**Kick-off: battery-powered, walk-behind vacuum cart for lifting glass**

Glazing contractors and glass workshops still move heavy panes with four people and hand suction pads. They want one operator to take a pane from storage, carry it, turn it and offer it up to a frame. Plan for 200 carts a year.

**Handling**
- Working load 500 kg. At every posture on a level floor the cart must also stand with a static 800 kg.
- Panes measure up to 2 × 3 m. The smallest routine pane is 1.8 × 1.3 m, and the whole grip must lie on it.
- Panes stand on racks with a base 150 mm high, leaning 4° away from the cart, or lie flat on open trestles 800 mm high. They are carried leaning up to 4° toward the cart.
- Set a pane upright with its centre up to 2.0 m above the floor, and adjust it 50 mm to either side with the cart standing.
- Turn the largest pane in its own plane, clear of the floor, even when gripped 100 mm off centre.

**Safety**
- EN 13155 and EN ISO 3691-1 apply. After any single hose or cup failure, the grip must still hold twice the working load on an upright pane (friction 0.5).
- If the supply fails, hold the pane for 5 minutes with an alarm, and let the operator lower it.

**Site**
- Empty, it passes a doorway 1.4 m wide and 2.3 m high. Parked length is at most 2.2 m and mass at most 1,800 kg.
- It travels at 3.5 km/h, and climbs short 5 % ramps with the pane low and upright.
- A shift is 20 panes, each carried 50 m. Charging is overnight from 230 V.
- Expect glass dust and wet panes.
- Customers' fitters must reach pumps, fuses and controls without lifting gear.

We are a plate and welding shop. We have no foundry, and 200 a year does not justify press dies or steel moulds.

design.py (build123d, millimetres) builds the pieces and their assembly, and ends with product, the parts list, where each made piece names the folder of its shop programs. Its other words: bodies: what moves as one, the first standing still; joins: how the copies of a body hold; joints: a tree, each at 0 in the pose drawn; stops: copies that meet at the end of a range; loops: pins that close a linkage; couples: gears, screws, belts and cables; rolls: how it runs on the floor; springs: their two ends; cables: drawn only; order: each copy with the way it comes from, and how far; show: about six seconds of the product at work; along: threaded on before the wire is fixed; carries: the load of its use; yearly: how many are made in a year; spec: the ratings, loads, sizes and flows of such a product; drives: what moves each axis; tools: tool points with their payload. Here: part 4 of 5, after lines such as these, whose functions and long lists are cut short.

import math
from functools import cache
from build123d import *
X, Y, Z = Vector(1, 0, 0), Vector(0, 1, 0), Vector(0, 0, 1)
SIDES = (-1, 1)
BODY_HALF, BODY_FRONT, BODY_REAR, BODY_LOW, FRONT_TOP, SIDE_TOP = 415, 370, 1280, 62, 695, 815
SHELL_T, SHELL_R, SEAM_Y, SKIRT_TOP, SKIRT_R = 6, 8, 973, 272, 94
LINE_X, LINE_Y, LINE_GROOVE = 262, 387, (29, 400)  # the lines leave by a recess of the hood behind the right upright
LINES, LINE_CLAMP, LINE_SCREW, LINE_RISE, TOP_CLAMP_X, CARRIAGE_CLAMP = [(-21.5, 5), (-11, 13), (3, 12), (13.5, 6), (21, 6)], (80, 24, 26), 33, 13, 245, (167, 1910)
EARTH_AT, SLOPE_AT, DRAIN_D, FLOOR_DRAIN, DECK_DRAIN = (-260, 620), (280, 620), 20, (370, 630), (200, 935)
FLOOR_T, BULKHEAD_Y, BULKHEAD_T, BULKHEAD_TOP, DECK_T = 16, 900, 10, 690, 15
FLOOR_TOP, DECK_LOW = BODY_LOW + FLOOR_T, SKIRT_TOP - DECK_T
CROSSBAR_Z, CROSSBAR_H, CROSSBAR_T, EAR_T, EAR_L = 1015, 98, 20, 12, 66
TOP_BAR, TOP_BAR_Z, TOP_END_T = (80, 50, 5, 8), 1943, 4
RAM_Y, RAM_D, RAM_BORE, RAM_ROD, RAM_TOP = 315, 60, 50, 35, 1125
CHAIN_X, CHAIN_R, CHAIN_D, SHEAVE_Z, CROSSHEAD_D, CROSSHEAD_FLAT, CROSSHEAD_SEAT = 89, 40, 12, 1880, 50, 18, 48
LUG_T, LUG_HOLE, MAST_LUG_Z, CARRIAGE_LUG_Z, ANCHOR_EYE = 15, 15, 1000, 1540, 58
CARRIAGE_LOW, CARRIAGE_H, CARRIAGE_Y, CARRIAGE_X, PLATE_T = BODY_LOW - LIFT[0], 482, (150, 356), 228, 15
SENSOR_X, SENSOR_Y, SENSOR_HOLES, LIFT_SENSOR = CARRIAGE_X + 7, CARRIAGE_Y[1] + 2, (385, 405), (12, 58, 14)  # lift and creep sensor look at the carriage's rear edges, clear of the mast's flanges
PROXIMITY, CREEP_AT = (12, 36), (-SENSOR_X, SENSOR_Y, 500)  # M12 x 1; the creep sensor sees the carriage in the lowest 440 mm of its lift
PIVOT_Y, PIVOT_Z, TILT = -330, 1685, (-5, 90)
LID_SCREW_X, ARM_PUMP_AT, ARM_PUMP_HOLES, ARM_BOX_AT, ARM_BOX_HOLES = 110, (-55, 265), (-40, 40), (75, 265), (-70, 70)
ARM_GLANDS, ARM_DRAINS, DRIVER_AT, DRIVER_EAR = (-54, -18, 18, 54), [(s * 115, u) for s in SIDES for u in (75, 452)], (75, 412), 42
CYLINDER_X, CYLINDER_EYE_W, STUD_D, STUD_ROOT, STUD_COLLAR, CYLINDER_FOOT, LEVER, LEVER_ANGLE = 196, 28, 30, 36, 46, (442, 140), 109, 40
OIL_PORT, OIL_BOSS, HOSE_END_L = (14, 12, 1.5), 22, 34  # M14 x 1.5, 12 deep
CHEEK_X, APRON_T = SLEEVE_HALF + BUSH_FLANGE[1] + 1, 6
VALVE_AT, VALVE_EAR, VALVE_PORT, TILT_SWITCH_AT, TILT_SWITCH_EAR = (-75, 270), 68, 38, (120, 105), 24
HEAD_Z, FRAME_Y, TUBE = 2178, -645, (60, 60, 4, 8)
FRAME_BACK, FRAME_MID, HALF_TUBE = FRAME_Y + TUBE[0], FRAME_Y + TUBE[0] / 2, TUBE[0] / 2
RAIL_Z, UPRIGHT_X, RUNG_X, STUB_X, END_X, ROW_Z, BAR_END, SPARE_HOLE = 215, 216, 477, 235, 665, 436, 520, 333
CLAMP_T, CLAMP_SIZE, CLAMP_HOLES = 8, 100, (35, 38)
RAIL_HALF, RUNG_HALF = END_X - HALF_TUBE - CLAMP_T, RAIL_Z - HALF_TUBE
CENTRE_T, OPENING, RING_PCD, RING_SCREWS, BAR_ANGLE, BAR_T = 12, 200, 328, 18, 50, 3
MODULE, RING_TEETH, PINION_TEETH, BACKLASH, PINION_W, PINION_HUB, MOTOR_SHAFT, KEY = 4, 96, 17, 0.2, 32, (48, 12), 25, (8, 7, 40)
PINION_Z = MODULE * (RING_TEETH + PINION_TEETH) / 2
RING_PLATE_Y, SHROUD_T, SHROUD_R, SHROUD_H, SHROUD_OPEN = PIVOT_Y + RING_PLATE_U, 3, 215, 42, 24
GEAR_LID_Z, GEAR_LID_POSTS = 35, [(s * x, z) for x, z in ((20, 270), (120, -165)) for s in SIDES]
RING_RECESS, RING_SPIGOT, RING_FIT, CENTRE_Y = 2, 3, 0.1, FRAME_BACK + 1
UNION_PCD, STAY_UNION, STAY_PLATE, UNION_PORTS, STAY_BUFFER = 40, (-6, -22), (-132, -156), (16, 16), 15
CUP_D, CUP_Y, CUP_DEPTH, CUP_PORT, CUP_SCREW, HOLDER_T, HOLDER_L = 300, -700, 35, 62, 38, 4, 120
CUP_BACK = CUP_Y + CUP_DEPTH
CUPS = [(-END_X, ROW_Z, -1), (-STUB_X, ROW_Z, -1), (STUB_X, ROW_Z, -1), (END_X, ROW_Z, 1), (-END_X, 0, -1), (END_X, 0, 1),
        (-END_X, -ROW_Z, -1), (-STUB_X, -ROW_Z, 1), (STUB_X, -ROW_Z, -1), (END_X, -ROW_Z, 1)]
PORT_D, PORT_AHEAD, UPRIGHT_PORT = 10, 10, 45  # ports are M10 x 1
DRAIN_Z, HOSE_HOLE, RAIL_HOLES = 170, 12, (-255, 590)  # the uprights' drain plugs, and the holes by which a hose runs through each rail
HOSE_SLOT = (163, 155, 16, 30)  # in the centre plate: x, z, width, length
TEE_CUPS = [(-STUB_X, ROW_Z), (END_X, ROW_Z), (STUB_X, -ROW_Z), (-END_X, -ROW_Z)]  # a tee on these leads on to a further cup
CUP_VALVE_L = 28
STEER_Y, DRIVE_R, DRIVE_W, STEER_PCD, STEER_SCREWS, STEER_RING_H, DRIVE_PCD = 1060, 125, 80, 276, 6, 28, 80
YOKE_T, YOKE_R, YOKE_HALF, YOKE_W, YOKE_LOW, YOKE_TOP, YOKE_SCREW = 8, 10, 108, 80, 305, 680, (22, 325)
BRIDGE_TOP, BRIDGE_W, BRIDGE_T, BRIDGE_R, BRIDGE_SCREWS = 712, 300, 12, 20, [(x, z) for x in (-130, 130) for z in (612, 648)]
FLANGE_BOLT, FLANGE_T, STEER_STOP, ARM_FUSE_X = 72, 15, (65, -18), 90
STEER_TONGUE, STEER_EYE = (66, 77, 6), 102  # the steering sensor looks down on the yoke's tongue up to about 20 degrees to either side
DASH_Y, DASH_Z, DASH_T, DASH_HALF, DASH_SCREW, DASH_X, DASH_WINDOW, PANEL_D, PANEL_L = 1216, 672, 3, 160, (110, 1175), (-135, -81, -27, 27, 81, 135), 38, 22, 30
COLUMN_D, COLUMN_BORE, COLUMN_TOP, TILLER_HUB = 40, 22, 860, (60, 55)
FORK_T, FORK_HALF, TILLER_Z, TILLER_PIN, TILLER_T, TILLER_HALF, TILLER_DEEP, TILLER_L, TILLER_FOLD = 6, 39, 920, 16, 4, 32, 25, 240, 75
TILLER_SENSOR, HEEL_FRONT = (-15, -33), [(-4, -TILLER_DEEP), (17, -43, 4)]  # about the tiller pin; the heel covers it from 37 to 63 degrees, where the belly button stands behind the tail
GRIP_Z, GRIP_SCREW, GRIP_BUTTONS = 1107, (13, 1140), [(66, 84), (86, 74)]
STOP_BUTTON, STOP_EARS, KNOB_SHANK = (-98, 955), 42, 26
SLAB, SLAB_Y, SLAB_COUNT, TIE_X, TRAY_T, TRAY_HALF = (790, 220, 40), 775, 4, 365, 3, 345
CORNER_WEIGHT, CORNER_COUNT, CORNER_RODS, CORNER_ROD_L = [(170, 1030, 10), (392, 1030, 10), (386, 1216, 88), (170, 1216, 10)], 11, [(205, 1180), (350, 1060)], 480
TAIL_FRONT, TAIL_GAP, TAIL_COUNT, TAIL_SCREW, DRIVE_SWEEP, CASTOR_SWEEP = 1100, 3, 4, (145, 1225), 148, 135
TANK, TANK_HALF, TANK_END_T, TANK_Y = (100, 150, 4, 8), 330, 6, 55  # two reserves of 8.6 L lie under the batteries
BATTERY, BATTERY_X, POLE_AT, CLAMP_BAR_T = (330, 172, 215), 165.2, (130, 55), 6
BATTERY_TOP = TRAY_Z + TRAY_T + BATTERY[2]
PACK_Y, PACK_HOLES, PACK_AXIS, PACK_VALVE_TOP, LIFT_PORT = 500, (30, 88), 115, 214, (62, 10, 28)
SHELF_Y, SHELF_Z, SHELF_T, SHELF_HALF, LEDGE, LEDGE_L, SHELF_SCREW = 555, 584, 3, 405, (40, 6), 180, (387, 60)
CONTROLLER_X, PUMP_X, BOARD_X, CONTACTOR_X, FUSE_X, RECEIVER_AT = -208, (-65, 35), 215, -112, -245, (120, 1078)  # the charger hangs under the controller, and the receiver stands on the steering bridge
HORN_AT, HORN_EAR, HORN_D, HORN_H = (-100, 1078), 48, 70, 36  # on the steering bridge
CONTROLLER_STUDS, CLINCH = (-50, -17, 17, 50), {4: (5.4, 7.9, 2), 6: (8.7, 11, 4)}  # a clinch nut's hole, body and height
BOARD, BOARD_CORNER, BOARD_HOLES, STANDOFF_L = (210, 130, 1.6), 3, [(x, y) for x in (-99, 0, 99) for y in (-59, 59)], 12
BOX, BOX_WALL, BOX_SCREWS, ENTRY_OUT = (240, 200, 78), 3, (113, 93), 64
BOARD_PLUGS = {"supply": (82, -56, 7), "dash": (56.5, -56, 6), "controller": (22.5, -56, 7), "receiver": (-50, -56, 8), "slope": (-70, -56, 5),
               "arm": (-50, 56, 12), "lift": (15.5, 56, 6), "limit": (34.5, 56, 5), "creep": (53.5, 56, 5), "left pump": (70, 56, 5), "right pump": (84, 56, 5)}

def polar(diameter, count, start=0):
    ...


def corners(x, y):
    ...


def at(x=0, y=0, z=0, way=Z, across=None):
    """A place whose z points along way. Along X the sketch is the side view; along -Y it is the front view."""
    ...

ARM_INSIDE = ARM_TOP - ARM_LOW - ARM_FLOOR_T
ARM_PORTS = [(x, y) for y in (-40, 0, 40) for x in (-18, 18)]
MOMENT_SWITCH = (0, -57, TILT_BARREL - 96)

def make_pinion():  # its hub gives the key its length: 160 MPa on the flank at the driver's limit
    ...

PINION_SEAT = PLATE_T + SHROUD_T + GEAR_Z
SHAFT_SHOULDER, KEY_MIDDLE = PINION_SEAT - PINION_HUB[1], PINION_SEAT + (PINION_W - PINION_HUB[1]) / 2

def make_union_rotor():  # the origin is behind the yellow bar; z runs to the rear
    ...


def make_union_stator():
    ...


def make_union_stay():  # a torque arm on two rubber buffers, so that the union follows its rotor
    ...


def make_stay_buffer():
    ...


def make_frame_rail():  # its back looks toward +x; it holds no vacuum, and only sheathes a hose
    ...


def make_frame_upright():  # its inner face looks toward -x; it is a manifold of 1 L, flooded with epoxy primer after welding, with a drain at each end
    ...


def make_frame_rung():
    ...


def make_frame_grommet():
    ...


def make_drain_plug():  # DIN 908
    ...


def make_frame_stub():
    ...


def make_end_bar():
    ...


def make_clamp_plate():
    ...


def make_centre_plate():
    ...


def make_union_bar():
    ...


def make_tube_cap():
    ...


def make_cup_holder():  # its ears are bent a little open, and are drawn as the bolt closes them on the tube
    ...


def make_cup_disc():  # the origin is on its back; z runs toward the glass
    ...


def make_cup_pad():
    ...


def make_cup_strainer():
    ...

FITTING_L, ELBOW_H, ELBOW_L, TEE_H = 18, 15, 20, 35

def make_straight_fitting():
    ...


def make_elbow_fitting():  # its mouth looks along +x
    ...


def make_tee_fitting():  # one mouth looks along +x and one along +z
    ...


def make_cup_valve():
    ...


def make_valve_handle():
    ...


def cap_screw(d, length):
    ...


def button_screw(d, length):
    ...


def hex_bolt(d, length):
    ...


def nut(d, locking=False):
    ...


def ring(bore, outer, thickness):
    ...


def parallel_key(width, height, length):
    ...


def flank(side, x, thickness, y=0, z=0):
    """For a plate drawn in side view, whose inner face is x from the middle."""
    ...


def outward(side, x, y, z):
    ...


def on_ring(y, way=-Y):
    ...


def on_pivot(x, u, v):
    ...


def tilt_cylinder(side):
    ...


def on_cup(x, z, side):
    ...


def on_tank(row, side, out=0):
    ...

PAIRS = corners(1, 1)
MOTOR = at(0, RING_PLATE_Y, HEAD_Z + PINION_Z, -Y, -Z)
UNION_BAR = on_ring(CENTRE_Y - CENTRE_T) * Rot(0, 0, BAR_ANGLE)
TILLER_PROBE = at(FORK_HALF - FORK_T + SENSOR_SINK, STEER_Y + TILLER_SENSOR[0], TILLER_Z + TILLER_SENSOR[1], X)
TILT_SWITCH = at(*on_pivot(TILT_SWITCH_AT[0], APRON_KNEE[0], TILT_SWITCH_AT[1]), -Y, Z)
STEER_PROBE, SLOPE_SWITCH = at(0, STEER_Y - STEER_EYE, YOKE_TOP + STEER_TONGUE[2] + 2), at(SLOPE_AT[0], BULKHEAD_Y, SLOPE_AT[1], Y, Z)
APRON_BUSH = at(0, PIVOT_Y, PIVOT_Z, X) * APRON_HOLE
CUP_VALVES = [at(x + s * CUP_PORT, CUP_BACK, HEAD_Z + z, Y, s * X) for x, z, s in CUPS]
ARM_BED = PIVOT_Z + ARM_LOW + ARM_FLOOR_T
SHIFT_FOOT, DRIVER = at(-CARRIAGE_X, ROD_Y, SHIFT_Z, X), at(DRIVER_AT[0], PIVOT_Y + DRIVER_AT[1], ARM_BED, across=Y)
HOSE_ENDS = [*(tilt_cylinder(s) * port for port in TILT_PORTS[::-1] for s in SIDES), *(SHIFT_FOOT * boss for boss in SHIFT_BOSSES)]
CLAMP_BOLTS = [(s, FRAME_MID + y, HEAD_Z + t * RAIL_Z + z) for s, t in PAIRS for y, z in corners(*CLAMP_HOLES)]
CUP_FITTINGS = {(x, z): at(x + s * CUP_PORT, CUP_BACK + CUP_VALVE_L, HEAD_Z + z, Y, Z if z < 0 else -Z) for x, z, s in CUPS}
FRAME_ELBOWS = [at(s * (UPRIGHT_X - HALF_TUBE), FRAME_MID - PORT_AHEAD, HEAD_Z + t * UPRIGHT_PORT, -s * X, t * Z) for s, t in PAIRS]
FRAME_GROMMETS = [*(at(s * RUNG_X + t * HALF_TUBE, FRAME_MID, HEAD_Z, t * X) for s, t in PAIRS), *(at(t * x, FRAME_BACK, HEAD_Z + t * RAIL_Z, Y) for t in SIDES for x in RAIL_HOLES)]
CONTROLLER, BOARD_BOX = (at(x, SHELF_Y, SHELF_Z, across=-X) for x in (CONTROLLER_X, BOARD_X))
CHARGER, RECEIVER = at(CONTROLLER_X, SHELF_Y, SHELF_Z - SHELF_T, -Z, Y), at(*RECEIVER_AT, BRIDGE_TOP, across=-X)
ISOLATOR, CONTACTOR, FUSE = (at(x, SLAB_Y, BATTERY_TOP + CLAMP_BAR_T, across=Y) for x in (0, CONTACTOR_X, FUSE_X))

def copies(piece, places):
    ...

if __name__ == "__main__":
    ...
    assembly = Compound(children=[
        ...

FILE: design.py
        MOTOR * Pos(MOTOR_SHAFT / 2 - 4, 0, KEY_MIDDLE) * parallel_key(*KEY),  # Key-1
        MOTOR * Pos(0, 0, PINION_SEAT) * make_pinion(),  # Pinion-1
        MOTOR * Pos(0, 0, PINION_SEAT + PINION_W) * ring(9, 28, 3),  # Pinion washer-1
        MOTOR * Pos(0, 0, PINION_SEAT + PINION_W + 3) * button_screw(8, 20),  # Pinion screw-1
        on_ring(CENTRE_Y - CENTRE_T, Y) * make_union_rotor(),  # Union rotor-1
        on_ring(CENTRE_Y - CENTRE_T, Y) * make_union_stator(),  # Union stator-1
        *copies(make_stay_buffer(), [at(0, RING_PLATE_Y, HEAD_Z + z, Y) for z in STAY_PLATE]),  # Stay buffer
        on_ring(RING_PLATE_Y + STAY_BUFFER + BAR_T) * make_union_stay(),  # Union stay-1
        *copies(button_screw(5, 10), [at(0, RING_PLATE_Y + STAY_BUFFER + BAR_T, HEAD_Z + z, Y) for z in STAY_UNION]),  # Stator screw
        *copies(cap_screw(6, 8), [at(0, RING_PLATE_Y + STAY_BUFFER + BAR_T, HEAD_Z + z, Y) for z in STAY_PLATE]),  # Stay screw

        *copies(make_frame_rail(), [at(0, FRAME_MID, HEAD_Z + t * RAIL_Z, t * X) for t in SIDES]),  # Frame rail
        *copies(make_frame_upright(), [at(s * UPRIGHT_X, FRAME_MID, HEAD_Z, s * Z, s * X) for s in SIDES]),  # Frame upright
        *copies(make_frame_rung(), [at(s * RUNG_X, FRAME_MID, HEAD_Z, s * Z, s * X) for s in SIDES]),  # Frame rung
        *copies(make_frame_stub(), [at(s * STUB_X, FRAME_MID, HEAD_Z, t * Z) for s, t in PAIRS]),  # Frame stub
        on_ring(CENTRE_Y) * make_centre_plate(),  # Centre plate-1
        *copies(make_clamp_plate(), [flank(s, RAIL_HALF, CLAMP_T, FRAME_MID, HEAD_Z + t * RAIL_Z) for s, t in PAIRS]),  # Rail end plate
        *copies(make_end_bar(), [at(s * END_X, FRAME_MID, HEAD_Z) for s in SIDES]),  # End bar
        *copies(make_clamp_plate(), [flank(s, END_X + HALF_TUBE, CLAMP_T, FRAME_MID, HEAD_Z + t * RAIL_Z) for s, t in PAIRS]),  # Clamp plate
        *copies(hex_bolt(8, 90), [outward(s, END_X + HALF_TUBE + CLAMP_T, y, z) for s, y, z in CLAMP_BOLTS]),  # Clamp bolt
        *copies(nut(8, True), [at(s * RAIL_HALF, y, z, -s * X) for s, y, z in CLAMP_BOLTS]),  # Clamp nut
        *copies(make_tube_cap(), [at(s * x, FRAME_MID, HEAD_Z + t * BAR_END, t * Z) for x in (STUB_X, END_X) for s, t in PAIRS]),  # Tube cap
        UNION_BAR * make_union_bar(),  # Union bar-1
        *copies(button_screw(5, 10), [UNION_BAR * Pos(x, y, BAR_T) for x, y in polar(UNION_PCD, 4)]),  # Rotor screw
        *copies(cap_screw(16, 40), [UNION_BAR * Pos(x, y, BAR_T * (abs(y) < 1)) for x, y in polar(RING_PCD, RING_SCREWS)]),  # Ring screw
        *copies(make_cup_disc(), [on_cup(*cup) for cup in CUPS]),  # Cup disc
        *copies(make_cup_pad(), [on_cup(*cup) for cup in CUPS]),  # Cup pad
        *copies(make_cup_strainer(), [on_cup(*cup) * Pos(CUP_PORT, 0) for cup in CUPS]),  # Cup strainer
        *copies(make_cup_holder(), [at(x, CUP_BACK, HEAD_Z + z) for x, z, _ in CUPS]),  # Cup holder
        *copies(button_screw(10, 16), [at(x, CUP_BACK + HOLDER_T, HEAD_Z + z + t * CUP_SCREW, Y) for x, z, _ in CUPS for t in SIDES]),  # Cup screw
        *copies(hex_bolt(10, 80), [at(x - s * (HALF_TUBE + HOLDER_T), FRAME_MID, HEAD_Z + z, -s * X) for x, z, s in CUPS]),  # Holder bolt
        *copies(nut(10, True), [at(x + s * (HALF_TUBE + HOLDER_T), FRAME_MID, HEAD_Z + z, s * X) for x, z, s in CUPS]),  # Holder nut
        *copies(make_cup_valve(), CUP_VALVES),  # Cup valve
        *copies(make_valve_handle(), CUP_VALVES),  # Valve handle
        *copies(make_elbow_fitting(), [place for cup, place in CUP_FITTINGS.items() if cup not in TEE_CUPS]),  # Cup elbow
        *copies(make_tee_fitting(), [CUP_FITTINGS[cup] for cup in TEE_CUPS]),  # Cup tee
        *copies(make_elbow_fitting(), FRAME_ELBOWS),  # Frame elbow
        *copies(make_straight_fitting(), [at(s * (UPRIGHT_X + w * HALF_TUBE), y, HEAD_Z, s * w * X) for s in SIDES for w, y in ((-1, FRAME_MID - PORT_AHEAD), (1, FRAME_MID))]),  # Frame fitting
        *copies(make_frame_grommet(), FRAME_GROMMETS),  # Frame grommet
        *copies(make_drain_plug(), [at(s * UPRIGHT_X, FRAME_BACK, HEAD_Z + t * DRAIN_Z, Y) for s, t in PAIRS]),  # Drain plug
    ])


# ======== Chains, cables and hoses ========

def line(d, finish, *way, bend=5):
    """Corner points, rounded to so many diameters where there is room. A body's name says what carries the points after it."""
    body, spots = "chassis", []
    for step in way:
        if isinstance(step, str):
            body = step
        else:
            spots.append((body, Vector(step)))
    runs = [b - a for (_, a), (_, b) in zip(spots, spots[1:])]
    rooms = [run.length / (2 if 0 < k < len(runs) - 1 else 1) for k, run in enumerate(runs)]
    through = [(*spots[0], runs[0].normalized())]
    for k, (body, corner) in enumerate(spots[1:-1]):
        reach = min(bend * d * math.tan(math.radians(runs[k].get_angle(runs[k + 1])) / 2), *rooms[k:k + 2])
        through += [(body, corner + heading * reach * s, heading) for s, run in zip(SIDES, runs[k:k + 2]) for heading in [run.normalized()]]
    through.append((*spots[-1], runs[-1].normalized()))
    kept = [through[0], *[spot for spot, following in zip(through, through[1:]) if (following[1] - spot[1]).length > d / 2][1:], through[-1]]
    return {"d": d, "finish": finish, "through": [[body, [round(c, 1) for c in point], [round(c, 3) for c in heading]] for body, point, heading in kept]}


def coil(before, x, y, z0, z1, radius, turns, after, hand=1):
    """An upright spiral that runs in from one point and out to another, at about six corners to a turn."""
    start, end = (math.atan2(q[1] - y, q[0] - x) + way * hand * math.acos(radius / math.dist(q[:2], (x, y))) for q, way in ((before, 1), (after, -1)))
    sweep_angle = hand * (end - start) % math.tau + turns * math.tau
    count = round(6 * sweep_angle / math.tau)
    reach = radius / math.cos(sweep_angle / count / 2)
    return [before, *((x + reach * math.cos(a), y + reach * math.sin(a), z0 + (z1 - z0) * f) for k in range(count) for f in [(k + 0.5) / count] for a in [start + hand * sweep_angle * f]), after]


def plug(name, to_y):
    """From a plug of the relay board through its gland."""
    start = (BOARD_BOX * Pos(*BOARD_PLUGS[name][:2], BOX_WALL + STANDOFF_L + BOARD[2] + 11)).position
    return [start, (start.X, start.Y, SHELF_Z + ENTRY_OUT), (start.X, to_y, SHELF_Z + ENTRY_OUT)]


def plug_and_on(name, to_y, z):
    way = plug(name, to_y)
    return [*way, (way[0].X, to_y, z)]


def behind_dash(k, x=0):
    return [(DASH_X[k] + x, DASH_Y - reach, DASH_Z) for reach in (PANEL_L, PANEL_L + 22)]


def pole(x, z, y=0):
    return [(x, SLAB_Y + POLE_AT[1] + y, height) for height in (BATTERY_TOP + 14, z)]


def stud_on(place, x, y, height, to_z):
    """From a unit's stud or socket straight up."""
    start = (place * Pos(x, y, height)).position
    return [start, (start.X, start.Y, to_z)]


def power_stud(k, z):
    return stud_on(CONTROLLER, CONTROLLER_STUDS[k], 55, 64, z)


def signal_pin(k, z=676):
    return stud_on(CONTROLLER, 27 - 9 * k, -50, 66, z)


def over_bulkhead(k, x, y):
    """From the controller's plug rearward, between the main fuse and the contactor."""
    return [*signal_pin(k), (x, 720, 676), (x, 850, 706), (x, y, 706)]


def from_charger(y, x, to_y, z):
    """From the charger's end, and up to the left of the batteries."""
    start = (CHARGER * Pos(y, -82, 37)).position
    return [start, (x, start.Y, start.Z), (x, to_y, start.Z), (x, to_y, z)]


def into_fuse(x, y, z):
    return [(FUSE_X + x, y, z), (FUSE_X + x, SLAB_Y + math.copysign(24, y - SLAB_Y), z)]


def on_head(*points):
    return [(x, y, HEAD_Z + z) for x, y, z in points]


def lift_chain(side):
    turn_round = [("ram", (RAM_Y + CHAIN_R * math.cos(a), SHEAVE_Z + CHAIN_R * math.sin(a)), (-math.sin(a), math.cos(a))) for a in (k * math.pi / 6 for k in range(7))]
    spots = [("chassis", (RAM_Y + CHAIN_R, MAST_LUG_Z + ANCHOR_EYE), (0, 1)), *turn_round, ("carriage", (RAM_Y - CHAIN_R, CARRIAGE_LUG_Z + ANCHOR_EYE), (0, -1))]
    return {"d": CHAIN_D, "finish": "blackened steel", "through": [[body, [side * CHAIN_X, *point], [0, *heading]] for body, point, heading in spots]}


SPIRALS, SPIRAL_R, SPIRAL_TOP, SPIRAL_FOOT = [(357, 305), (296, 220)], 38, 2045, 1622


def up_the_mast(k):
    """Line k of five: out of the hood and up behind the right upright, through the clamps on crossbar and top bar."""
    x, behind, top = LINE_X + LINES[k][0], BODY_FRONT + CROSSBAR_T + LINE_RISE, (TOP_CLAMP_X + LINES[k][0], BODY_FRONT + TOP_BAR[0] + LINE_RISE)
    return [(x, LINE_Y, 870), (x, behind, 930), (x, behind, 1700), (*top, 1860), (*top, 1976 if k == 0 else SPIRAL_TOP - LINES[k][0])]


def to_the_carriage(k):
    """On through the two hanging spirals and the clamp on the carriage; the foot of their loop sinks half as far as the carriage, like the ram."""
    drop, (y, z) = LINES[k][0], CARRIAGE_CLAMP
    clamped, foot = [(CARRIAGE_X + PLATE_T + LINE_RISE, y + dy, z - drop) for dy in (14, -50)], (*((a + b) / 2 for a, b in zip(*SPIRALS)), SPIRAL_FOOT - drop)
    return [*up_the_mast(k), *coil((395, 440, SPIRAL_TOP - drop), *SPIRALS[0], SPIRAL_TOP - 60 - drop, foot[2] + 5, SPIRAL_R, 4, foot, -1)[:-1], "ram",
            *coil(foot, *SPIRALS[1], foot[2] + 5, z - drop - 10, SPIRAL_R, 4, clamped[0])[:-1], "carriage", *clamped]


def to_cup(x, z, side, *way):
    """Along the way, and into the side mouth of that cup's elbow or tee."""
    port, t = (x + side * CUP_PORT, CUP_BACK + CUP_VALVE_L + ELBOW_H), math.copysign(1, z)
    return line(6, CLEAR, "head", *on_head(*way, (*port, z - t * 71), (*port, z - t * ELBOW_L)))


def from_tee(x, z, side, y):
    return [(x + side * CUP_PORT, reach, z) for reach in (CUP_BACK + CUP_VALVE_L + TEE_H, y)]


def cup_hose(x, z, side):
    """Each upright feeds its two inner cups, and through the rung its middle cup. One inner cup's tee leads on, inside the rail, to the far corner cup, and that one's tee to the corner beyond."""
    s, t, y, port = math.copysign(1, x), math.copysign(1, z), FRAME_BACK + ELBOW_H, x + side * CUP_PORT
    if z == 0:
        return to_cup(x, z, side, (s * (UPRIGHT_X + HALF_TUBE + FITTING_L), FRAME_MID, 0), (s * 540, FRAME_MID, 0),
                      *coil((s * 540, FRAME_MID, 85), s * 582, FRAME_MID, 78, -55, 23, 4, (s * 620, y + 5, -68), s), (port, y + 5, -71))
    if abs(x) == END_X and s == t:
        source, (entry, leaving) = next(cup for cup in CUPS if cup[:2] == (-s * STUB_X, z)), (s * hole for hole in RAIL_HOLES)
        return to_cup(x, z, side, *from_tee(*source, y + 45), *[(along, depth, t * RAIL_Z) for along, depth in ((entry, y + 45), (entry, FRAME_MID), (leaving, FRAME_MID), (leaving, y + 20))],
                      *coil((leaving, y + 20, t * 290), x, FRAME_BACK + 50, t * 295, t * 345, 23, 2, (port, y, t * 355), s))
    if abs(x) == END_X:
        return to_cup(x, z, side, *from_tee(x, -z, side, y + 80), (x, y + 80, -t * 330),
                      *coil((x, y + 80, -t * 170), x, FRAME_BACK + 50, -t * 150, t * 345, 23, 10, (port, y, t * 355), s))
    slot = s * HOSE_SLOT[0]
    through_slot = [*[(s * (UPRIGHT_X - HALF_TUBE - ELBOW_H), FRAME_MID - PORT_AHEAD, t * rise) for rise in (UPRIGHT_PORT + ELBOW_L, 95)], (slot, FRAME_MID, t * 140), (slot, FRAME_BACK + 5, t * 161)]
    if side == s:
        return to_cup(x, z, side, *through_slot, *coil((slot, FRAME_BACK + 5, t * 270), s * 205, FRAME_BACK + 36, t * 275, t * 345, 23, 3, (port, y, t * 355), -s))
    return to_cup(x, z, side, *through_slot, *coil((slot, FRAME_BACK + 5, t * 275), x - s * 105, FRAME_MID, t * 280, t * 355, 23, 3, (port, CUP_BACK + CUP_VALVE_L + ELBOW_H, t * 365), s)[:-1])


RED, DARK, GREY, CLEAR = "#c0281e plastic", "black rubber", "#6d7074 plastic", "#dcd8cc plastic"
EARTH = "#7fae2c plastic"
PLUS_X, LINK_X = BATTERY_X + POLE_AT[0], BATTERY_X - POLE_AT[0]
SWITCH_SIDE, SWITCH_FRONT, SWITCH_Z, PACK_Z = STOP_BUTTON[0] - 31, STOP_BUTTON[1] - 29, BRIDGE_TOP + 45, FLOOR_TOP + PACK_AXIS
GLAND_Z, ARM_PORT_Z = ARM_BED + ARM_INSIDE + 22, ARM_BED + ARM_INSIDE + 18
GLANDS = [Vector(ARM_BOX_AT[0], PIVOT_Y + ARM_BOX_AT[1] + y, GLAND_Z) for y in ARM_GLANDS]
ARM_OUTLETS = [(ARM_PUMP_AT[0] + x, PIVOT_Y + ARM_PUMP_AT[1] + y) for x, y in ARM_PORTS]
UNION_Y, MOTOR_Z, PACK_U = CENTRE_Y - CENTRE_T + 19, HEAD_Z + PINION_Z, PIVOT_Y + ARM_PUMP_AT[1]


def hydraulic_hose(k, top, body):
    tip, way = (HOSE_ENDS[k] * Pos(0, 0, HOSE_END_L)).position, Plane(HOSE_ENDS[k]).z_dir
    return line(10, DARK, "arm", (*ARM_OUTLETS[k], ARM_PORT_Z), (*ARM_OUTLETS[k], top), body, tip + way * (top - tip.Z) / way.Z, tip)


def from_gland(k, z, x=0, y=0):
    return [GLANDS[k] + Vector(x, y), (GLANDS[k].X + x, GLANDS[k].Y + y, z)]


def on_valve(side, rise, reach, out, y=0):
    """From a port or the socket of a grip valve straight inward."""
    return [on_pivot(side * (CHEEK_X - x), VALVE_AT[0] + y, VALVE_AT[1] + rise) for x in (reach, reach + out)]


def from_tank(row, side, out, z):
    """From a tank's fitting outward, and up beside the batteries."""
    start = on_tank(row, side, TANK_END_T + FITTING_L).position
    return [start, start + X * side * out, (start.X + side * out, start.Y, z)]


def up_the_column(k, lane, y, x):
    """From the traction controller through a slack loop and up the steering column."""
    return [*over_bulkhead(k, lane, y), (lane, y, 420), (50, y, 420), (50, y, 560), (-55, y, 560), (-55, y, 647), "steer", (x, 985, 647), (x, STEER_Y, 647), (x, STEER_Y, 699)]


# Supply: two 12 V 100 Ah batteries in series give 24 V, with the isolator in their link. The built-in charger (15 A) feeds them through a 20 A fuse, blocks travel while it is plugged in,
#   and takes mains from the fused inlet on the dash, whose earth is bonded to the chassis.
#   Main rail, 24 V 200 A, 25 mm2: battery, main fuse, stop switch. The stop switch cuts every drive, the spring brakes fall in, and the holding valves shut.
#     Key feed, 5 A fuse, behind the stop switch and ahead of the contactor: first pole of the key switch, then the controller's logic, which pre-charges, pulls in the contactor and closes the enable loop.
#     Main contactor, then traction controller (150 A): traction motor 1.2 kW, 120 A peak; its brake and speed sensor; tiller head; tiller sensor, which sets the brake outside 37 to 63 degrees of fold; steering sensor.
#       The controller's horn output, 1.5 A from the key feed, follows the tiller head's horn button.
#     Start solenoid of the lift power pack: pump motor 2.2 kW, 130 A peak.
#     Arm rail, 50 A fuse, 2 x 6 mm2 in the spiral: switch box, then the arm's pump motor 800 W (44 A) and its four valve coils,
#       or, by a relay that only the two turning commands pull in and a 25 A fuse, the rotation driver: motor 250 W (14 A, limited to 20) with its brake and Hall sensor.
#       Each of the four valve commands pulls in the pump's contactor, and each turning command that relay, through a diode of its own.
#   Control rail, 24 V 15 A, taken ahead of the stop switch so that the grip stays alive. It is on while the key's second pole is closed or a pane is held. The relay board fuses it in four:
#     each vacuum pump, 5 A, which its own switch runs between -65 and -70 kPa;
#     logic, 3 A: radio receiver, battery gauge, grip lamp, lift and creep sensors, slope switch, and by the arm's control lead (16 x 0.5 mm2) the grip coils and the vacuum, moment and tilt switches;
#     motion, 5 A, through the enable loop: start solenoid (through the lift sensor), lowering valve, the arm's valves and turning commands, and the release coils.
#   Enable loop: the receiver's two stop contacts, which open at the handset's stop button or within 0.5 s of losing the link, then the controller's contact. Every motion's coil lies behind it, so it stops a stuck relay too.
# Interlocks, by the board's relays:
#   Release takes two buttons on two channels, whose relays switch the plus and the return of the valves' coils; it is dead with the key off or either stop button pressed.
#   From gripping until release, only lowering works unless both circuits stand below -62 kPa, where either alone holds twice the working load. Then the green lamp is lit; else the red sounder sounds, from a 9 V cell if the supply has failed.
#     Pressing the green lamp tries the sounder on the cell alone.
#   One motion runs at a time, travel last, so the main rail bears 130 A at most.
#   Out of upright, 11 MPa in either tilt cylinder (5500 N m at 53 degrees) cuts lifting, travel, and the tilting that lengthens the reach: forward below 53 degrees, and back beyond.
#     The working load stands at 8.7 MPa at most, and at 9.9 while it is tilted forward against the counterbalance valves.
#   Travel is at 1 km/h unless the creep sensor sees the carriage low and the tilt switch is within 10 degrees of upright; toward the operator the controller allows 2 km/h at most,
#     and none unless the steering sensor sees its tongue, within about 20 degrees of straight.
#   Where the floor slopes, the slope switch blocks tilting out of upright, and travel with the head tilted.
# Without any supply, the red knob on the dash lowers the load.
CABLES = [
    *[lift_chain(s) for s in SIDES],
    # Main rail
    *[line(10, RED, *pole(s * LINK_X, 715), (s * 12, SLAB_Y, 715), (ISOLATOR * Pos(0, -s * 12, 60)).position) for s in SIDES],
    line(10, RED, *pole(-PLUS_X, 715), *stud_on(FUSE, 0, 24, 44, 715)[::-1]),
    line(10, RED, *stud_on(FUSE, 0, -24, 44, SWITCH_Z + 15), (FUSE_X + 24, STOP_BUTTON[1], SWITCH_Z + 15), (SWITCH_SIDE, STOP_BUTTON[1], SWITCH_Z + 15)),
    line(10, RED, (CONTACTOR_X, SWITCH_FRONT, SWITCH_Z - 10), *stud_on(CONTACTOR, 15, 0, 76, SWITCH_Z - 10)[::-1]),
    line(10, RED, *stud_on(CONTACTOR, -15, 0, 76, 748), *power_stud(0, 748)[::-1]),
    line(10, DARK, *pole(PLUS_X, 770, -3), (PLUS_X, 715, 770), (CONTROLLER_X - CONTROLLER_STUDS[3], 715, 770), *power_stud(3, 760)[::-1]),
    line(10, RED, *[(x, y, SWITCH_Z + 15) for x, y in ((-84, SWITCH_FRONT), (-84, 876), (350, 876), (350, 730))], (350, 730, 465), (310, 582, 400), (310, 582, PACK_Z), (240, 582, PACK_Z)),
    line(10, DARK, *pole(PLUS_X, 675, -3), (346, 695, 675), (346, 695, 510), (333, 524, 450), (333, 524, PACK_Z), (265, 524, PACK_Z)),
    *[line(10, finish, *power_stud(2 - k, 728), (lane, 700, 728), (lane, 965, 728), (lane, 965, 560), (side, 1020, 500), (side, 1220, 500), (side, 1220, 310 + k * 14), (-50 - k * 14, 1220, 310 + k * 14),
           (-90 - k * 14, 1220, 510 + k * 20), "steer", (x_box, 1220, 510 + k * 20), (x_box, STEER_Y + 105, 510 + k * 20))
      for k, (finish, lane, side, x_box) in enumerate(((RED, -190, -152, -18), (DARK, -172, -138, 18)))],
    # Charger
    line(7, DARK, *from_charger(-10, -385, 725, 706), (-385, 930, 706), (-340, 1015, DASH_Z), (-160, 1015, DASH_Z), (-160, 1100, DASH_Z), *behind_dash(0, 3)[::-1]),
    line(3, EARTH, *behind_dash(0, -6), (-164, 1110, 655), (-164, 1018, 655), (-310, 1018, 655), (-310, BULKHEAD_Y + 2.6, EARTH_AT[1]), (EARTH_AT[0] - 20, BULKHEAD_Y + 2.6, EARTH_AT[1])),
    line(5, RED, *from_charger(35, -345, 730, 630), *into_fuse(-27, 730, 630)),
    line(5, DARK, *from_charger(23, -358, 718, 640), *into_fuse(-13, 718, 640)),
    line(4, GREY, *from_charger(11, -370, 700, 676), *signal_pin(0)[::-1]),

    # Key feed, the dash's lead with its links, and the Bowden cable from the lowering valve to its knob
    line(4, RED, (ARM_FUSE_X, STOP_BUTTON[1] + 24, 728), (ARM_FUSE_X, 997, 728), (158, 997, 728), (158, 997, 691), (130, 1164, 691), (-30, 1164, 691), *behind_dash(1, 4)[::-1]),
    line(4, RED, *over_bulkhead(4, -166, 925), (-156, 950, 655), (-152, 1000, 630), (-152, 1130, 630), *behind_dash(1, -4)[::-1]),
    line(6, GREY, *plug_and_on("dash", 730, 706), (168, 935, 706), (160, 980, 645), (150, 1120, 645), *behind_dash(4)[::-1]),
    *[line(5, GREY, (a + PANEL_D / 2, DASH_Y - 22, DASH_Z), (b - PANEL_D / 2, DASH_Y - 22, DASH_Z)) for a, b in zip(DASH_X[1:4], DASH_X[2:5])],
    line(6, DARK, (0, PACK_Y, FLOOR_TOP + PACK_VALVE_TOP), (0, PACK_Y, 380), (-15, 402, 530), (-15, 402, 660), (-15, 510, 748), (-15, 640, 748), (225, 905, 748), (160, 1030, DASH_Z), (160, 1090, DASH_Z),
         (DASH_X[5], 1150, DASH_Z), (DASH_X[5], DASH_Y - PANEL_L, DASH_Z), bend=15),
    # Traction controller to contactor coil, brake and speed sensor, tiller head, tiller sensor, horn, steering sensor, and relay board: the enable loop, leave to travel and to go fast, and the tiller's lift buttons
    line(4, GREY, *signal_pin(5, 670), (CONTACTOR_X - 15, 700, 670), (CONTACTOR_X - 15, SLAB_Y - 28, 670)),
    line(6, GREY, *over_bulkhead(3, -176, 936), (-176, 936, 630), (-145, 975, 585), (-145, 1120, 560), (-130, 1198, 560), (-130, 1198, 360), (-75, 1198, 360), (-75, 1198, 605), "steer", (0, 1200, 615), (0, STEER_Y + 64, 615)),
    line(8, DARK, *up_the_column(2, -187, 932, -2.5), (-2.5, STEER_Y, 872), (0, STEER_Y - 15, 900), (0, STEER_Y - 15, 925), "tiller", (0, STEER_Y - 15, TILLER_Z + TILLER_L)),
    line(4, DARK, *up_the_column(1, -198, 921, 4), (4, STEER_Y, 884), (4, STEER_Y - 58, 884),
         *[(x, STEER_Y + y, TILLER_Z + TILLER_SENSOR[1]) for x, y in ((85, -58), (85, TILLER_SENSOR[0]), (TILLER_PROBE.position.X + PROXIMITY[1], TILLER_SENSOR[0]))]),
    line(4, DARK, *over_bulkhead(7, -157, 930), *[(x, y, BRIDGE_TOP + HORN_H / 2) for x, y in ((-157, 1000), (-157, HORN_AT[1]), (HORN_AT[0] - HORN_D / 2, HORN_AT[1]))]),
    line(4, DARK, *signal_pin(-1, 690), (-207, 720, 690), (-207, 912, 716), (0, 912, 716), (0, 912, 745), (0, STEER_Y - STEER_EYE, 745), (STEER_PROBE * Pos(0, 0, PROXIMITY[1])).position),
    line(7, GREY, *signal_pin(6, 700), (-150, 698, 700), *plug_and_on("controller", 698, 700)[::-1]),
    # Control rail and the board's outputs
    line(7, RED, *plug("supply", 712), *into_fuse(15, 712, 636)),
    line(6, DARK, *pole(PLUS_X, 652, 6), (240, 858, 652), *into_fuse(0, 858, 636)),
    line(8, GREY, *plug_and_on("receiver", 730, 706), (265, 930, 706), (225, 1040, 737), (RECEIVER_AT[0] + 48, 1040, 737)),
    line(6, GREY, *plug_and_on("lift", 415, 520), (70, PACK_Y, 340), (70, PACK_Y, 275), (18, PACK_Y, 275)),
    line(5, GREY, *plug("limit", LINE_Y), (LINE_X + LINES[0][0], LINE_Y, SHELF_Z + ENTRY_OUT), *up_the_mast(0), (SENSOR_X, 416, 1976)),
    line(5, GREY, *plug_and_on("creep", 412, 530), (120, 465, CREEP_AT[2]), (CREEP_AT[0], 465, CREEP_AT[2]), Vector(CREEP_AT) + Y * PROXIMITY[1]),
    line(5, GREY, *plug_and_on("slope", 730, 706), (SLOPE_AT[0], 800, 706), (SLOPE_AT[0], BULKHEAD_Y + 10, 706), (SLOPE_SWITCH * Pos(15, 0, 10)).position),
    *[line(5, GREY, *plug(f"{hand} pump", y), (x, y, SHELF_Z + 45), (x, SHELF_Y - 83, SHELF_Z + 45)) for hand, x, y in zip(("left", "right"), PUMP_X, (411, 420))],
    # Arm rail and the arm's control lead
    line(6, RED, (STOP_BUTTON[0] + 31, STOP_BUTTON[1], SWITCH_Z + 28), *[(ARM_FUSE_X - 24, STOP_BUTTON[1], z) for z in (SWITCH_Z + 28, BRIDGE_TOP + 44)]),
    line(6, DARK, *pole(PLUS_X, BRIDGE_TOP + 18, 6), (ARM_FUSE_X, 850, BRIDGE_TOP + 18), (ARM_FUSE_X, STOP_BUTTON[1] - 24, BRIDGE_TOP + 18)),
    line(13, DARK, *[(ARM_FUSE_X + 24, STOP_BUTTON[1], z) for z in (BRIDGE_TOP + 44, 802)], (380, 708, 802), (380, 708, 530), (LINE_X + LINES[1][0], 490, 520), (LINE_X + LINES[1][0], LINE_Y, 520), *to_the_carriage(1),
         "arm", (240, -10, 1985), *from_gland(3, 1995)[::-1]),
    line(12, DARK, *plug("arm", LINE_Y), *to_the_carriage(2), "arm", (250, -45, 1935), *from_gland(2, 1935)[::-1]),
    # From the arm's switch box: rotation motor, pump motor, valve coils, to the rotation driver and back, moment switches, grip valves, and on to the tilt switch.
    # The grip valves' leads are coiled, like the hoses beside them: each is 1.1 m long, and the head laid flat takes 0.7 m.
    line(20, DARK, "arm", *from_gland(0, 2060), (130, 160, 2115), (-10, 180, 2125), (-70, 30, 2160), "bracket", (-185, 10, 2400), (0, 10, MOTOR_Z), (0, RING_PLATE_Y + 380, MOTOR_Z)),
    line(11, DARK, "arm", *[(x, PACK_U + y, ARM_BED + 66) for x, y in ((ARM_BOX_AT[0], -100), (ARM_BOX_AT[0], -150), (ARM_PUMP_AT[0] + 50, -150))]),
    line(8, GREY, "arm", (ARM_BOX_AT[0] - 45, PACK_U, ARM_BED + 100), (ARM_PUMP_AT[0] + 50, PACK_U, ARM_BED + 100)),
    *[line(9, DARK, "arm", *stud_on(DRIVER, 0, -s * 16, 46, ARM_BED + 100), (DRIVER_AT[0] + s * 16, PACK_U + 100, ARM_BED + 100)) for s in SIDES],
    *[line(5, DARK, "arm", *from_gland(1, 1880, 5 * s, 5), (s * 130, -84, 1880), (s * 165, -50, 1872), (s * CYLINDER_X, -50, 1865), f"{hand} tilt barrel", *[(tilt_cylinder(s) * Pos(MOMENT_SWITCH) * Pos(0, 0, -back)).position for back in (25, 0)])
      for s, hand in zip(SIDES, ("left", "right"))],
    *[line(7, DARK, "arm", *from_gland(1, 1852, 5 * s, -5), *coil((75 + 75 * s, -110, 1845), 40 * s, -180, 1835, 1950, 25, 4, (s * 16, -260, 1965), -s), "bracket", (s * 16, -330, 1945), *on_valve(s, 0, 79, 50)[::-1]) for s in SIDES],
    line(5, RED, "bracket", *[(TILT_SWITCH * Pos(x, 0, 10)).position for x in (15, 55)], *[(APRON_BUSH * Pos(x, 0, z)).position for x, z in ((60, 22), (0, 22), (0, -30))], *on_valve(-1, 0, 79, 22, -9)[::-1]),
    # Oil; the lift's hose is a 1SC DN8, bent to 90 mm
    line(14, "#9a9c9e plastic", *[(x, PACK_Y + LIFT_PORT[1], FLOOR_TOP + LIFT_PORT[2]) for x in (LIFT_PORT[0], 205)], (205, RAM_Y, BODY_LOW + 40), (58, RAM_Y, BODY_LOW + 24), bend=6.5),
    *[hydraulic_hose(2 * row + k, 1985 + 45 * row + 14 * k, f"{hand} tilt barrel") for row in (0, 1) for k, hand in enumerate(("left", "right"))],
    *[hydraulic_hose(k, 2075, "carriage") for k in (4, 5)],
    # Two vacuum circuits: pump, tank, spirals, grip valve, rotary union, one upright of the frame as manifold, and hoses to five cups. The grip valves ride on the tilt bracket,
    # so that their non-return valves keep the cups' vacuum if a spiral is torn. Behind its valve a circuit holds 3.6 L: a full tank draws that to -49 kPa at once, and the pump to -62 in about 12 s.
    # Each circuit holds the inner and middle cups of its own side and the corner cups of the other, so that either alone carries the pane in balance.
    *[hose for k, s in enumerate(SIDES) for hose in (
        line(6, CLEAR, *from_tank(s, -1, 26 + 10 * k, 455 + 10 * k), *[(x, 400 - 10 * k, 455 + 10 * k) for x in (-380 - 10 * k, PUMP_X[k])],
             *[(PUMP_X[k], y, z) for y, z in ((400 - 10 * k, 665), (475, 745), (SHELF_Y + 45, 745), (SHELF_Y + 45, SHELF_Z + 128))]),
        line(6, DARK, *from_tank(s, 1, 26 + 10 * k, 495 + 10 * k), (380 + 10 * k, 430, 495 + 10 * k), (LINE_X + LINES[3 + k][0], LINE_Y, 530), *to_the_carriage(3 + k),
             "arm", (292 + 14 * k, 60, 1900 - 8 * k), (280 + 14 * k, -10, 2085 - 10 * k), *coil((130 + 9 * k, -170, 2090 - 10 * k), 70 * s, -240, 2085 - 10 * k, 1930, 27, 3, (s * 55, -310, 1905)), "bracket", *on_valve(s, -VALVE_PORT, 63, 40)[::-1], bend=10),
        line(6, DARK, "bracket", *on_valve(s, VALVE_PORT, 63, 40), *[(s * UNION_PORTS[0], RING_PLATE_Y + STAY_BUFFER + out, HEAD_Z + UNION_PORTS[1]) for out in (70, 16)]),
        line(6, CLEAR, "head", *on_head((s * 40, UNION_Y, 0), (s * 66, UNION_Y, 0), (s * 84, FRAME_MID - PORT_AHEAD, 0), (s * (UPRIGHT_X - HALF_TUBE - FITTING_L), FRAME_MID - PORT_AHEAD, 0))))],
    *[cup_hose(*cup) for cup in CUPS],
]

# ======== Product ========

S235, S355, C45 = "mild steel S235", "structural steel S355", "steel C45"
BLACK, ORANGE, YELLOW, ZINC = "#17181a paint", "#f5920a paint", "#f2c20c plastic", "zinc steel"
DRIVE_UNIT = "upright traction motor 24 V 1.2 kW on a gearbox 30:1, with steering ring, spring brake 12 N m and speed sensor"
TILLER_UNIT = "stacker tiller head 24 V with direction wings, belly switch, horn and lift buttons, and brass inserts"
FRONT_WHEEL = "industrial wheel 15 x 4.5-8, solid tyre on a bolted steel rim"
CASTOR = "sprung swivel castor 150 x 45, 400 kg, with swing arm, spring 3.6 x 32 x 62 free (17 N/mm) and bump stop, preloaded to 200 N at the wheel"
GEARMOTOR = "DC motor 24 V 250 W with planetary gearbox 256:1, brake and Hall sensor"
ROLLER = "combined mast roller bearing 70.1 x 23 on a stud M30 x 1.5, with adjustable side-thrust roller"
SLEW = "four-point slewing ring 200 x 392 x 61, 96 teeth of module 4, sealed"
CUP = "glass suction cup 300, silicone on an aluminium disc"
CUP_VALVE = "mini ball valve M10 x 1, male and female, for vacuum"
BOX_UNIT = "junction box 240 x 200 x 82, IP65, with gasketed lid, brass inserts and eleven cable glands"
SHIFT_CYLINDER = "hydraulic cylinder 50/25 x 120, double acting"
TILT_CYLINDER = "hydraulic cylinder 63/32 x 160, 370 shut, double acting, with ball eyes GF 30; a counterbalance valve 17 MPa, pilot ratio 8:1, and a pressure switch 11 MPa with 0.5 s delay are flanged on its rod side's port"


def each(name, *numbers):
    """Copies 1 to n for one number; else those of the numbers given."""
    return [f"{name}-{k}" for k in (range(1, numbers[0] + 1) if len(numbers) == 1 else numbers)]


def one(*names):
    return [f"{name}-1" for name in names]


def both(*names):
    return [copy for name in names for copy in each(name, 2)]


def made(material, finish, *names):
    return {name: {"folder": name.lower().replace(" ", "_"), "material": material, "finish": finish} for name in names}


def standard(size, *names):
    return {name: {"bought": size} for name in names}


def unit(what, finish, material, grams, *threads):
    return {"bought": what, "finish": finish, "material": material, "grams": grams, **({"threads": list(threads)} if threads else {})}


def thread(d, start, way, length, male=False, pitch=None):
    pitch = pitch or {4: 0.7, 5: 0.8, 6: 1, 8: 1.25, 10: 1.5, 12: 1.75, 16: 2, 20: 2.5}[d]
    return {"male": male, "d": d, "pitch": pitch, "from": list(Vector(start)), "to": list(Vector(start) + way * length)}


def port_threads(places):
    return [thread(OIL_PORT[0], place.position, -Plane(place).z_dir, OIL_PORT[1], pitch=OIL_PORT[2]) for place in places]


def put(names, way, travel):
    return {"put": [names] if isinstance(names, str) else names, "from": list(way), "travel": travel}


def paired(name, travel, way=X, count=2, inward=False):
    """The left copies from the left and the right ones from the right."""
    names = each(name, count)
    return [put(half, way * s * (-1 if inward else 1), travel) for s, half in zip(SIDES, (names[:count // 2], names[count // 2:]))]


def group(name, first, *steps):
    return {"group": name, "steps": [{"put": [first] if isinstance(first, str) else first}, *steps]}


def hinge(name, on, point, axis, **more):
    return {"name": name, "type": "hinge", "on": on, "moves": more.pop("moves", name), "at": list(point), "axis": list(axis), **more}


def slide(name, on, point, axis, span, **more):
    return {**hinge(name, on, point, axis, **more), "type": "slide", "range": list(span)}


HANDS = list(zip((1, 2), SIDES, ("left", "right")))
FITTING_THREAD = thread(PORT_D, (0, 0, 0), -Z, 6, True, 1)

PIECES = {
    **made(S235, BLACK, "Mast foot", "Bulkhead", "Rear skirt", "Shelf ledge", "Wheel guard", "Guard rim", "Leg cover", "Mast crossbar", "Crossbar ear", "Ram saddle",
           "Top bar", "Top bar end", "Mast stop", "Steering yoke", "Steering finger", "Steering tongue", "Tiller arm", "Counterweight", "Battery tray", "Battery stop", "Battery bar", "Unit shelf",
           "Tank base", "Tank tube", "Tank lid", "Arm floor", "Arm wall", "Arm lid", "Apron", "Union stay", "Corner weight", "Tail weight", "Dash plate"),
    **made(S355, BLACK, "Mast channel", "Leg plate", "Chain lug", "Steering column", "Tiller hub", "Carriage side", "Carriage bar", "Arm side", "Sleeve", "Shift lug", "Arm stud", "Tilt cheek", "Ring plate", "Lever stud"),
    **made(S235, ORANGE, "Shroud plate", "Shroud band", "Pinion hood", "Gear lid"),
    **made(S355, ORANGE, "Frame rail", "Frame upright", "Frame rung", "Frame stub", "Centre plate", "End bar", "Clamp plate"),
    "Floor plate": {"folder": "floor_plate", "material": S235, "finish": BLACK, "threads": [thread(16, (s * TIE_X, SLAB_Y, 0), Z, FLOOR_T) for s in SIDES]},
    "Rear deck": {"folder": "rear_deck", "material": S235, "finish": BLACK, "threads": [thread(16, (s * x, y - STEER_Y, 0), Z, DECK_T) for s in SIDES for x, y in (*CORNER_RODS, TAIL_SCREW)]},
    "Body shell": {"folder": "body_shell", "material": S235, "finish": BLACK, "threads": [thread(PROXIMITY[0], (CREEP_AT[0], BODY_FRONT, CREEP_AT[2]), Y, SHELL_T, pitch=1)]},
    "Tiller fork": {"folder": "tiller_fork", "material": S235, "finish": BLACK, "threads": [thread(PROXIMITY[0], (FORK_HALF, TILLER_Z - COLUMN_TOP + TILLER_SENSOR[1], -TILLER_SENSOR[0]), -X, FORK_T, pitch=1)]},
    "Steering bridge": {"folder": "steering_bridge", "material": S235, "finish": BLACK, "threads": [thread(PROXIMITY[0], (STEER_Y - STEER_EYE, BRIDGE_TOP, 0), -Y, BRIDGE_T, pitch=1)]},
    "Rail end plate": {"folder": "rail_end_plate", "material": S355, "finish": ORANGE},
    **made(S235, "#e6c41a paint", "Union bar"),
    **made(S235, "#f2c20c paint", "Slot lid"),
    **made(S235, "#3c3f44 paint", "Cup holder"),
    **made(S235, ZINC, "Keeper plate", "Strut spacer"),
    **made(C45, ZINC, "Stub axle", "Tiller pin", "Sheave"),
    **made(C45, BLACK, "Wheel hub", "Crosshead"),
    **made(C45, "blackened steel", "Pinion", "Tilt pin"),
    **made("alloy steel 42CrMo4", "chrome", "Cross rod"),
    **made("phosphor bronze", "bronze", "Bush"),
    **made("ABS", YELLOW, "Hood", "Rear cover"),
    **made("FR4", "green plastic", "Relay board"),
    # Screws in tapped holes, set screws and the rollers' nuts go in with medium thread locker.
    **standard("ISO4762 M4x8", "Board screw"),
    **standard("ISO4762 M4x12", "Box screw"),
    **standard("ISO4762 M5x20", "Sensor screw"),
    **standard("ISO4762 M5x35", "Line clamp screw"),
    **standard("ISO4762 M6x8", "Isolator screw", "Bar unit screw", "Stay screw"),
    **standard("ISO4762 M6x10", "Tiller head screw", "Shelf screw", "Tilt switch screw"),
    **standard("ISO4762 M6x12", "Shelf unit screw", "Receiver screw", "Horn screw", "Earth screw", "Stop switch screw", "Arm fuse screw", "Dash screw", "Driver screw", "Slope switch screw"),
    **standard("ISO4762 M6x16", "Valve screw"),
    **standard("ISO4762 M8x20", "Arm unit screw", "Keeper screw", "Gearbox screw"),
    **standard("ISO4762 M10x12", "Steering stop"),
    **standard("ISO4762 M10x20", "Castor screw", "Power pack screw"),
    **standard("ISO4762 M10x25", "Axle screw", "Drive wheel screw", "Yoke screw", "Bridge screw"),
    **standard("ISO4762 M10x30", "Mast stop screw"),
    **standard("ISO4762 M10x40", "Steering ring screw"),
    **standard("ISO4762 M12x30", "Flange bearing screw"),
    **standard("ISO4762 M12x40", "Inner ring screw"),
    "Ring screw": {"bought": "ISO4762 M16x40", "finish": ZINC},
    **standard("ISO4762 M16x180", "Tail screw"),
    **standard("ISO10642 M12x35", "Ram screw"),
    **standard("ISO7380 M4x8", "Slot lid screw"),
    **standard("ISO7380 M5x10", "Stator screw", "Rotor screw", "Gear lid screw"),
    **standard("ISO7380 M6x12", "Lid screw"),
    "Cover screw": {"bought": "ISO7380 M6x20", "finish": "blackened steel"},
    **standard("ISO7380 M8x20", "Pinion screw"),
    **standard("ISO7380 M10x16", "Cup screw"),
    **standard("ISO4017 M8x90", "Clamp bolt"),
    **standard("ISO4017 M10x20", "Stud bolt"),
    **standard("ISO4017 M10x80", "Holder bolt", "Tiller bolt"),
    **standard("ISO4017 M10x90", "Fork bolt"),
    "Wheel bolt": {"bought": "ISO4017 M12x20", "finish": "blackened steel"},
    **standard("ISO4017 M12x25", "Axle end bolt"),
    **standard("ISO4026 M8x30", "Rod set screw"),
    **standard("ISO4026 M8x8", "Hub set screw"),
    **standard("ROD M16x480", "Corner rod"),
    **standard("ROD M16x590", "Tie rod"),
    **standard("ISO4032 M12", "Anchor jam nut"),
    **standard("ISO7040 M8", "Ram clamp nut", "Clamp nut"),
    **standard("ISO7040 M10", "Holder nut", "Strut nut"),
    **standard("ISO7040 M12", "Anchor nut"),
    **standard("ISO7040 M16", "Shift nut", "Tie nut", "Corner nut"),
    **standard("ISO7089 M10", "Bridge washer"),
    **standard("ISO7089 M12", "Flange bearing washer"),
    **standard("CLINCH M4", "Box nut"),
    **standard("CLINCH M6", "Shelf nut"),
    **standard("INSERT M4x4", "Cover insert"),
    "Axle washer": unit("washer DIN 9021 M12", ZINC, "steel", 22),
    "Stud washer": unit("washer DIN 440 M10", ZINC, "steel", 19),
    "Pinion washer": unit("washer DIN 440 M8", ZINC, "steel", 13),
    **{f"{seat} circlip": {**unit(f"circlip {size}", "blackened steel", "spring steel", grams), "flexible": True}
       for seat, size, grams in (("Tiller", "DIN 471 16 x 1", 1), ("Crosshead", "DIN 471 25 x 1.2", 2), ("Sheave", "DIN 472 52 x 2", 8))},
    **{name: unit(f"{what}, M22 x 1.5, IP65", finish, "PA6 V0", grams, thread(PANEL_D, (0, 0, 0), -Z, PANEL_L, True, 1.5)) for name, what, finish, grams in (
        ("Charge inlet", "fused panel inlet 230 V 10 A with earth and cap", "black plastic", 20), ("Key switch", "key switch 24 V 10 A, two poles", "chrome", 45),
        ("Battery gauge", "battery gauge 24 V with low-charge warning", "black plastic", 25), ("Grip lamp", "lit push button, LED 24 V 0.5 W, green, one make contact", "#2fa84a plastic", 22),
        ("Alarm sounder", "flashing sounder 7 to 28 V 0.5 W, 90 dB, red", "#e0281e plastic", 25),
        ("Lowering knob", "pull knob for a lined Bowden cable, 25 mm travel, red", "#e0281e plastic", 40))},
    "Inlet nut": unit("panel nut M22 x 1.5", "black plastic", "PA6", 4, thread(PANEL_D, (0, 0, 0), Z, 6, pitch=1.5)),
    "Hood nut": unit("spacer rivet nut M6, tall collar", ZINC, "steel", 6, thread(6, (0, 0, 0), -Z, 14)),
    "Cover nut": unit("rivet nut M6, flat head", ZINC, "steel", 5, thread(6, (0, 0, 0), -Z, 14)),
    "Board standoff": unit("hexagon standoff M4 x 12, male and female", "brass", "brass", 4, thread(4, (0, 0, 0), -Z, 10, True), thread(4, (0, 0, STANDOFF_L), -Z, 8)),
    "Gear lid post": unit("hexagon standoff M5 x 35, male and female", ZINC, "steel", 15, thread(5, (0, 0, 0), -Z, 10, True), thread(5, (0, 0, GEAR_LID_Z), -Z, 10)),
    "Grease nipple": unit("grease nipple DIN 71412 A M6", ZINC, "steel", 3, thread(6, (0, 0, 0), -Z, 5.5, True)),
    "Earth lug": unit("ring cable lug M6, 1.5 mm2", "tin", "copper", 2),
    "Battery pad": unit("self-adhesive sponge strip 20 x 6", "black rubber", "foam", 2),
    "Seam seal": unit("self-adhesive closed-cell sponge strip 30 x 8", "black rubber", "foam", 12),
    "Stay buffer": unit("rubber buffer 15 x 15, M6 stud and tapped hole", "black rubber", "rubber NR", 8, thread(6, (0, 0, 0), -Z, 10, True), thread(6, (0, 0, STAY_BUFFER), -Z, 6)),
    "Board box": unit(BOX_UNIT, "#b9bcc0 plastic", "PC V0", 520, *[thread(4, (x, y, BOX[2]), -Z, 12) for x, y in corners(*BOX_SCREWS)]),
    "Box lid": unit(BOX_UNIT, "#b9bcc0 plastic", "PC V0", 230),
    "Edge trim": unit("self-gripping edge trim for 10 mm plate", "black rubber", "rubber EPDM", 30),
    "Line grommet": unit("cable grommet for five lines, self-adhesive", "black rubber", "rubber EPDM", 42),
    "Line clamp": unit("cable clamp for five lines", "black plastic", "PP", 36),
    "Lead bush": unit("push-in cable grommet for a 22 mm hole", "black rubber", "rubber EPDM", 2),
    "Tube cap": unit("tube plug 60 x 60", "black plastic", "HDPE", 24),
    "Key": unit("parallel key DIN 6885 A 8 x 7 x 40", "steel", "steel", 17),
    "Column key": unit("parallel key DIN 6885 A 12 x 8 x 45", "steel", "steel", 32),
    "Wheel bearing inner": unit("ball bearing 6206-2RS", "steel", "steel", 90),
    "Wheel bearing outer": unit("ball bearing 6206-2RS", "steel", "steel", 110),
    "Sheave bearing inner": unit("double-row ball bearing 3205-2RS", "steel", "steel", 80),
    "Sheave bearing outer": unit("double-row ball bearing 3205-2RS", "steel", "steel", 100),
    "Flange bearing": unit("flange bearing unit UCFL208", "#2a4a7a paint", "cast iron", 1600),
    "Front rim": unit(FRONT_WHEEL, "#2a313c paint", "steel", 5460),
    "Rim bolt": unit(FRONT_WHEEL, ZINC, "steel", 8),
    "Front tyre": unit(FRONT_WHEEL, "black rubber", "rubber NR", 8500),
    "Steering ring": unit(DRIVE_UNIT, "steel", "steel", 4300),
    "Drive gearbox": unit(DRIVE_UNIT, "#55595e paint", "cast iron", 19000, *[thread(10, (s * (YOKE_HALF - YOKE_T), t * YOKE_SCREW[0], YOKE_SCREW[1]), -s * X, 25) for s, t in PAIRS]),
    "Traction motor": unit(DRIVE_UNIT, "aluminium", "aluminium", 16000),
    "Motor brake": unit(DRIVE_UNIT, ZINC, "steel", 2800),
    "Drive shaft": unit(DRIVE_UNIT, "steel", "steel", 2300, *[thread(10, (x, y, -27), -Z, 20) for x, y in polar(DRIVE_PCD, 5)]),
    "Drive wheel": unit("drive wheel 250 x 80, 1200 kg, crowned polyurethane tyre on an iron centre", "#b5451c plastic", "polyurethane", 8000),
    "Castor plate": unit(CASTOR, ZINC, "steel", 1100),
    "Castor fork": unit(CASTOR, "#2b2d30 paint", "steel", 1700),
    "Castor arm": unit(CASTOR, "#2b2d30 paint", "steel", 750),
    "Castor axle": unit(CASTOR, ZINC, "steel", 190),
    "Castor spring": unit(CASTOR, "blackened steel", "spring steel", 46),
    "Castor hub": unit(CASTOR, "#2b2d30 paint", "cast iron", 1150),
    "Castor wheel": unit(CASTOR, "#eda428 plastic", "polyurethane", 350),
    "Gas spring rod": unit("gas spring 6/18, 300 N, 47 mm stroke", "chrome", "steel", 45),
    "Gas spring tube": unit("gas spring 6/18, 300 N, 47 mm stroke", BLACK, "steel", 75),
    "Tiller head": unit(TILLER_UNIT, "#8f9397 plastic", "PA6-GF30", 1300, *[thread(6, (s * GRIP_SCREW[0], -TILLER_DEEP, GRIP_SCREW[1] - GRIP_Z), -Y, 8) for s in SIDES]),
    "Tiller grip": unit(TILLER_UNIT, "black plastic", "PA6-GF30", 220),
    "Direction wing": unit(TILLER_UNIT, "#f07030 plastic", "PA6", 30),
    "Belly button": unit(TILLER_UNIT, "#d8382c plastic", "PA6", 40),
    "Horn button": unit(TILLER_UNIT, "#f07030 plastic", "PA6", 12),
    "Lift button": unit(TILLER_UNIT, "#f07030 plastic", "PA6", 2),
    "Battery": unit("sealed lead-acid battery 12 V 100 Ah", "#3a3d42 plastic", "ABS", 30000),
    "Lift power pack": unit("hydraulic power pack 24 V 2.2 kW, 8 L tank with a tall filler neck and dipstick, relief valve sealed at 10 MPa, with start solenoid, check valve, and throttled lowering valve with a cable-pull release", "#3a3d42 paint", "steel", 24000),
    "Arm power pack": unit("hydraulic power pack 24 V 800 W, 16 MPa, 2.4 L/min, 1.2 L tank, IP65, with two solenoid valves whose centre is open to the tank, and a load-holding valve for the shift", "#3a3d42 paint", "steel", 8500, *[thread(8, (0, y, 0), Z, 16) for y in ARM_PUMP_HOLES]),
    "Arm switch box": unit("contactor box 24 V 80 A, IP65, with a 30 A relay, a 25 A fuse and terminals, six of them with a 3 A diode", "#3a3d42 plastic", "PC V0", 1200, *[thread(8, (0, y, 0), Z, 16) for y in ARM_BOX_HOLES]),
    "Rotation driver": unit("reversing DC motor driver 24 V 30 A, IP65, with ramps, current limit set to 20 A, stall cut-out after 1 s, and brake output", "aluminium", "aluminium", 300),
    "Vacuum pump": unit("diaphragm vacuum pump 24 V 60 W, 33 L/min, with intake filter and water trap, check valve and vacuum switch", "aluminium", "aluminium", 1900),
    "Vacuum valve": unit("bistable grip valve 24 V 5 W, IP65, with non-return valve at its inlet, and filter, vacuum switch and 50 mm gauge on the cups' side", "#3a3d42 paint", "aluminium", 1000),
    "Tilt switch": unit("inclination switch 24 V with two outputs, one closed within 10 degrees of upright and one beyond 53, IP67", "black plastic", "PBT-GF30", 45),
    "Slope switch": unit("two-axis inclination switch 24 V, closed on a level floor, with settable angle, IP67", "black plastic", "PBT-GF30", 45),
    **{name: unit("inductive sensor 24 V, M12 x 1, flush, 4 mm range, NPN make output, IP67", "nickel", "brass", 25, thread(PROXIMITY[0], (0, 0, 0), Z, PROXIMITY[1], True, 1)) for name in ("Creep sensor", "Tiller sensor", "Steering sensor")},
    "Sensor nut": unit("lock nut M12 x 1", "nickel", "brass", 5, thread(PROXIMITY[0], (0, 0, 0), Z, 4, pitch=1)),
    "Battery isolator": unit("battery isolator 24 V 250 A, lockable", "#c0281e plastic", "PBT-GF30 V0", 280),
    "Charger": unit("built-in battery charger 24 V 15 A with drive-inhibit output", "aluminium", "aluminium", 2200),
    "Traction controller": unit("traction controller 24 V 150 A, IP65, with key, inhibit, reverse-inhibit and creep inputs, and brake, contactor, horn and enable outputs", "black plastic", "PC V0", 1300),
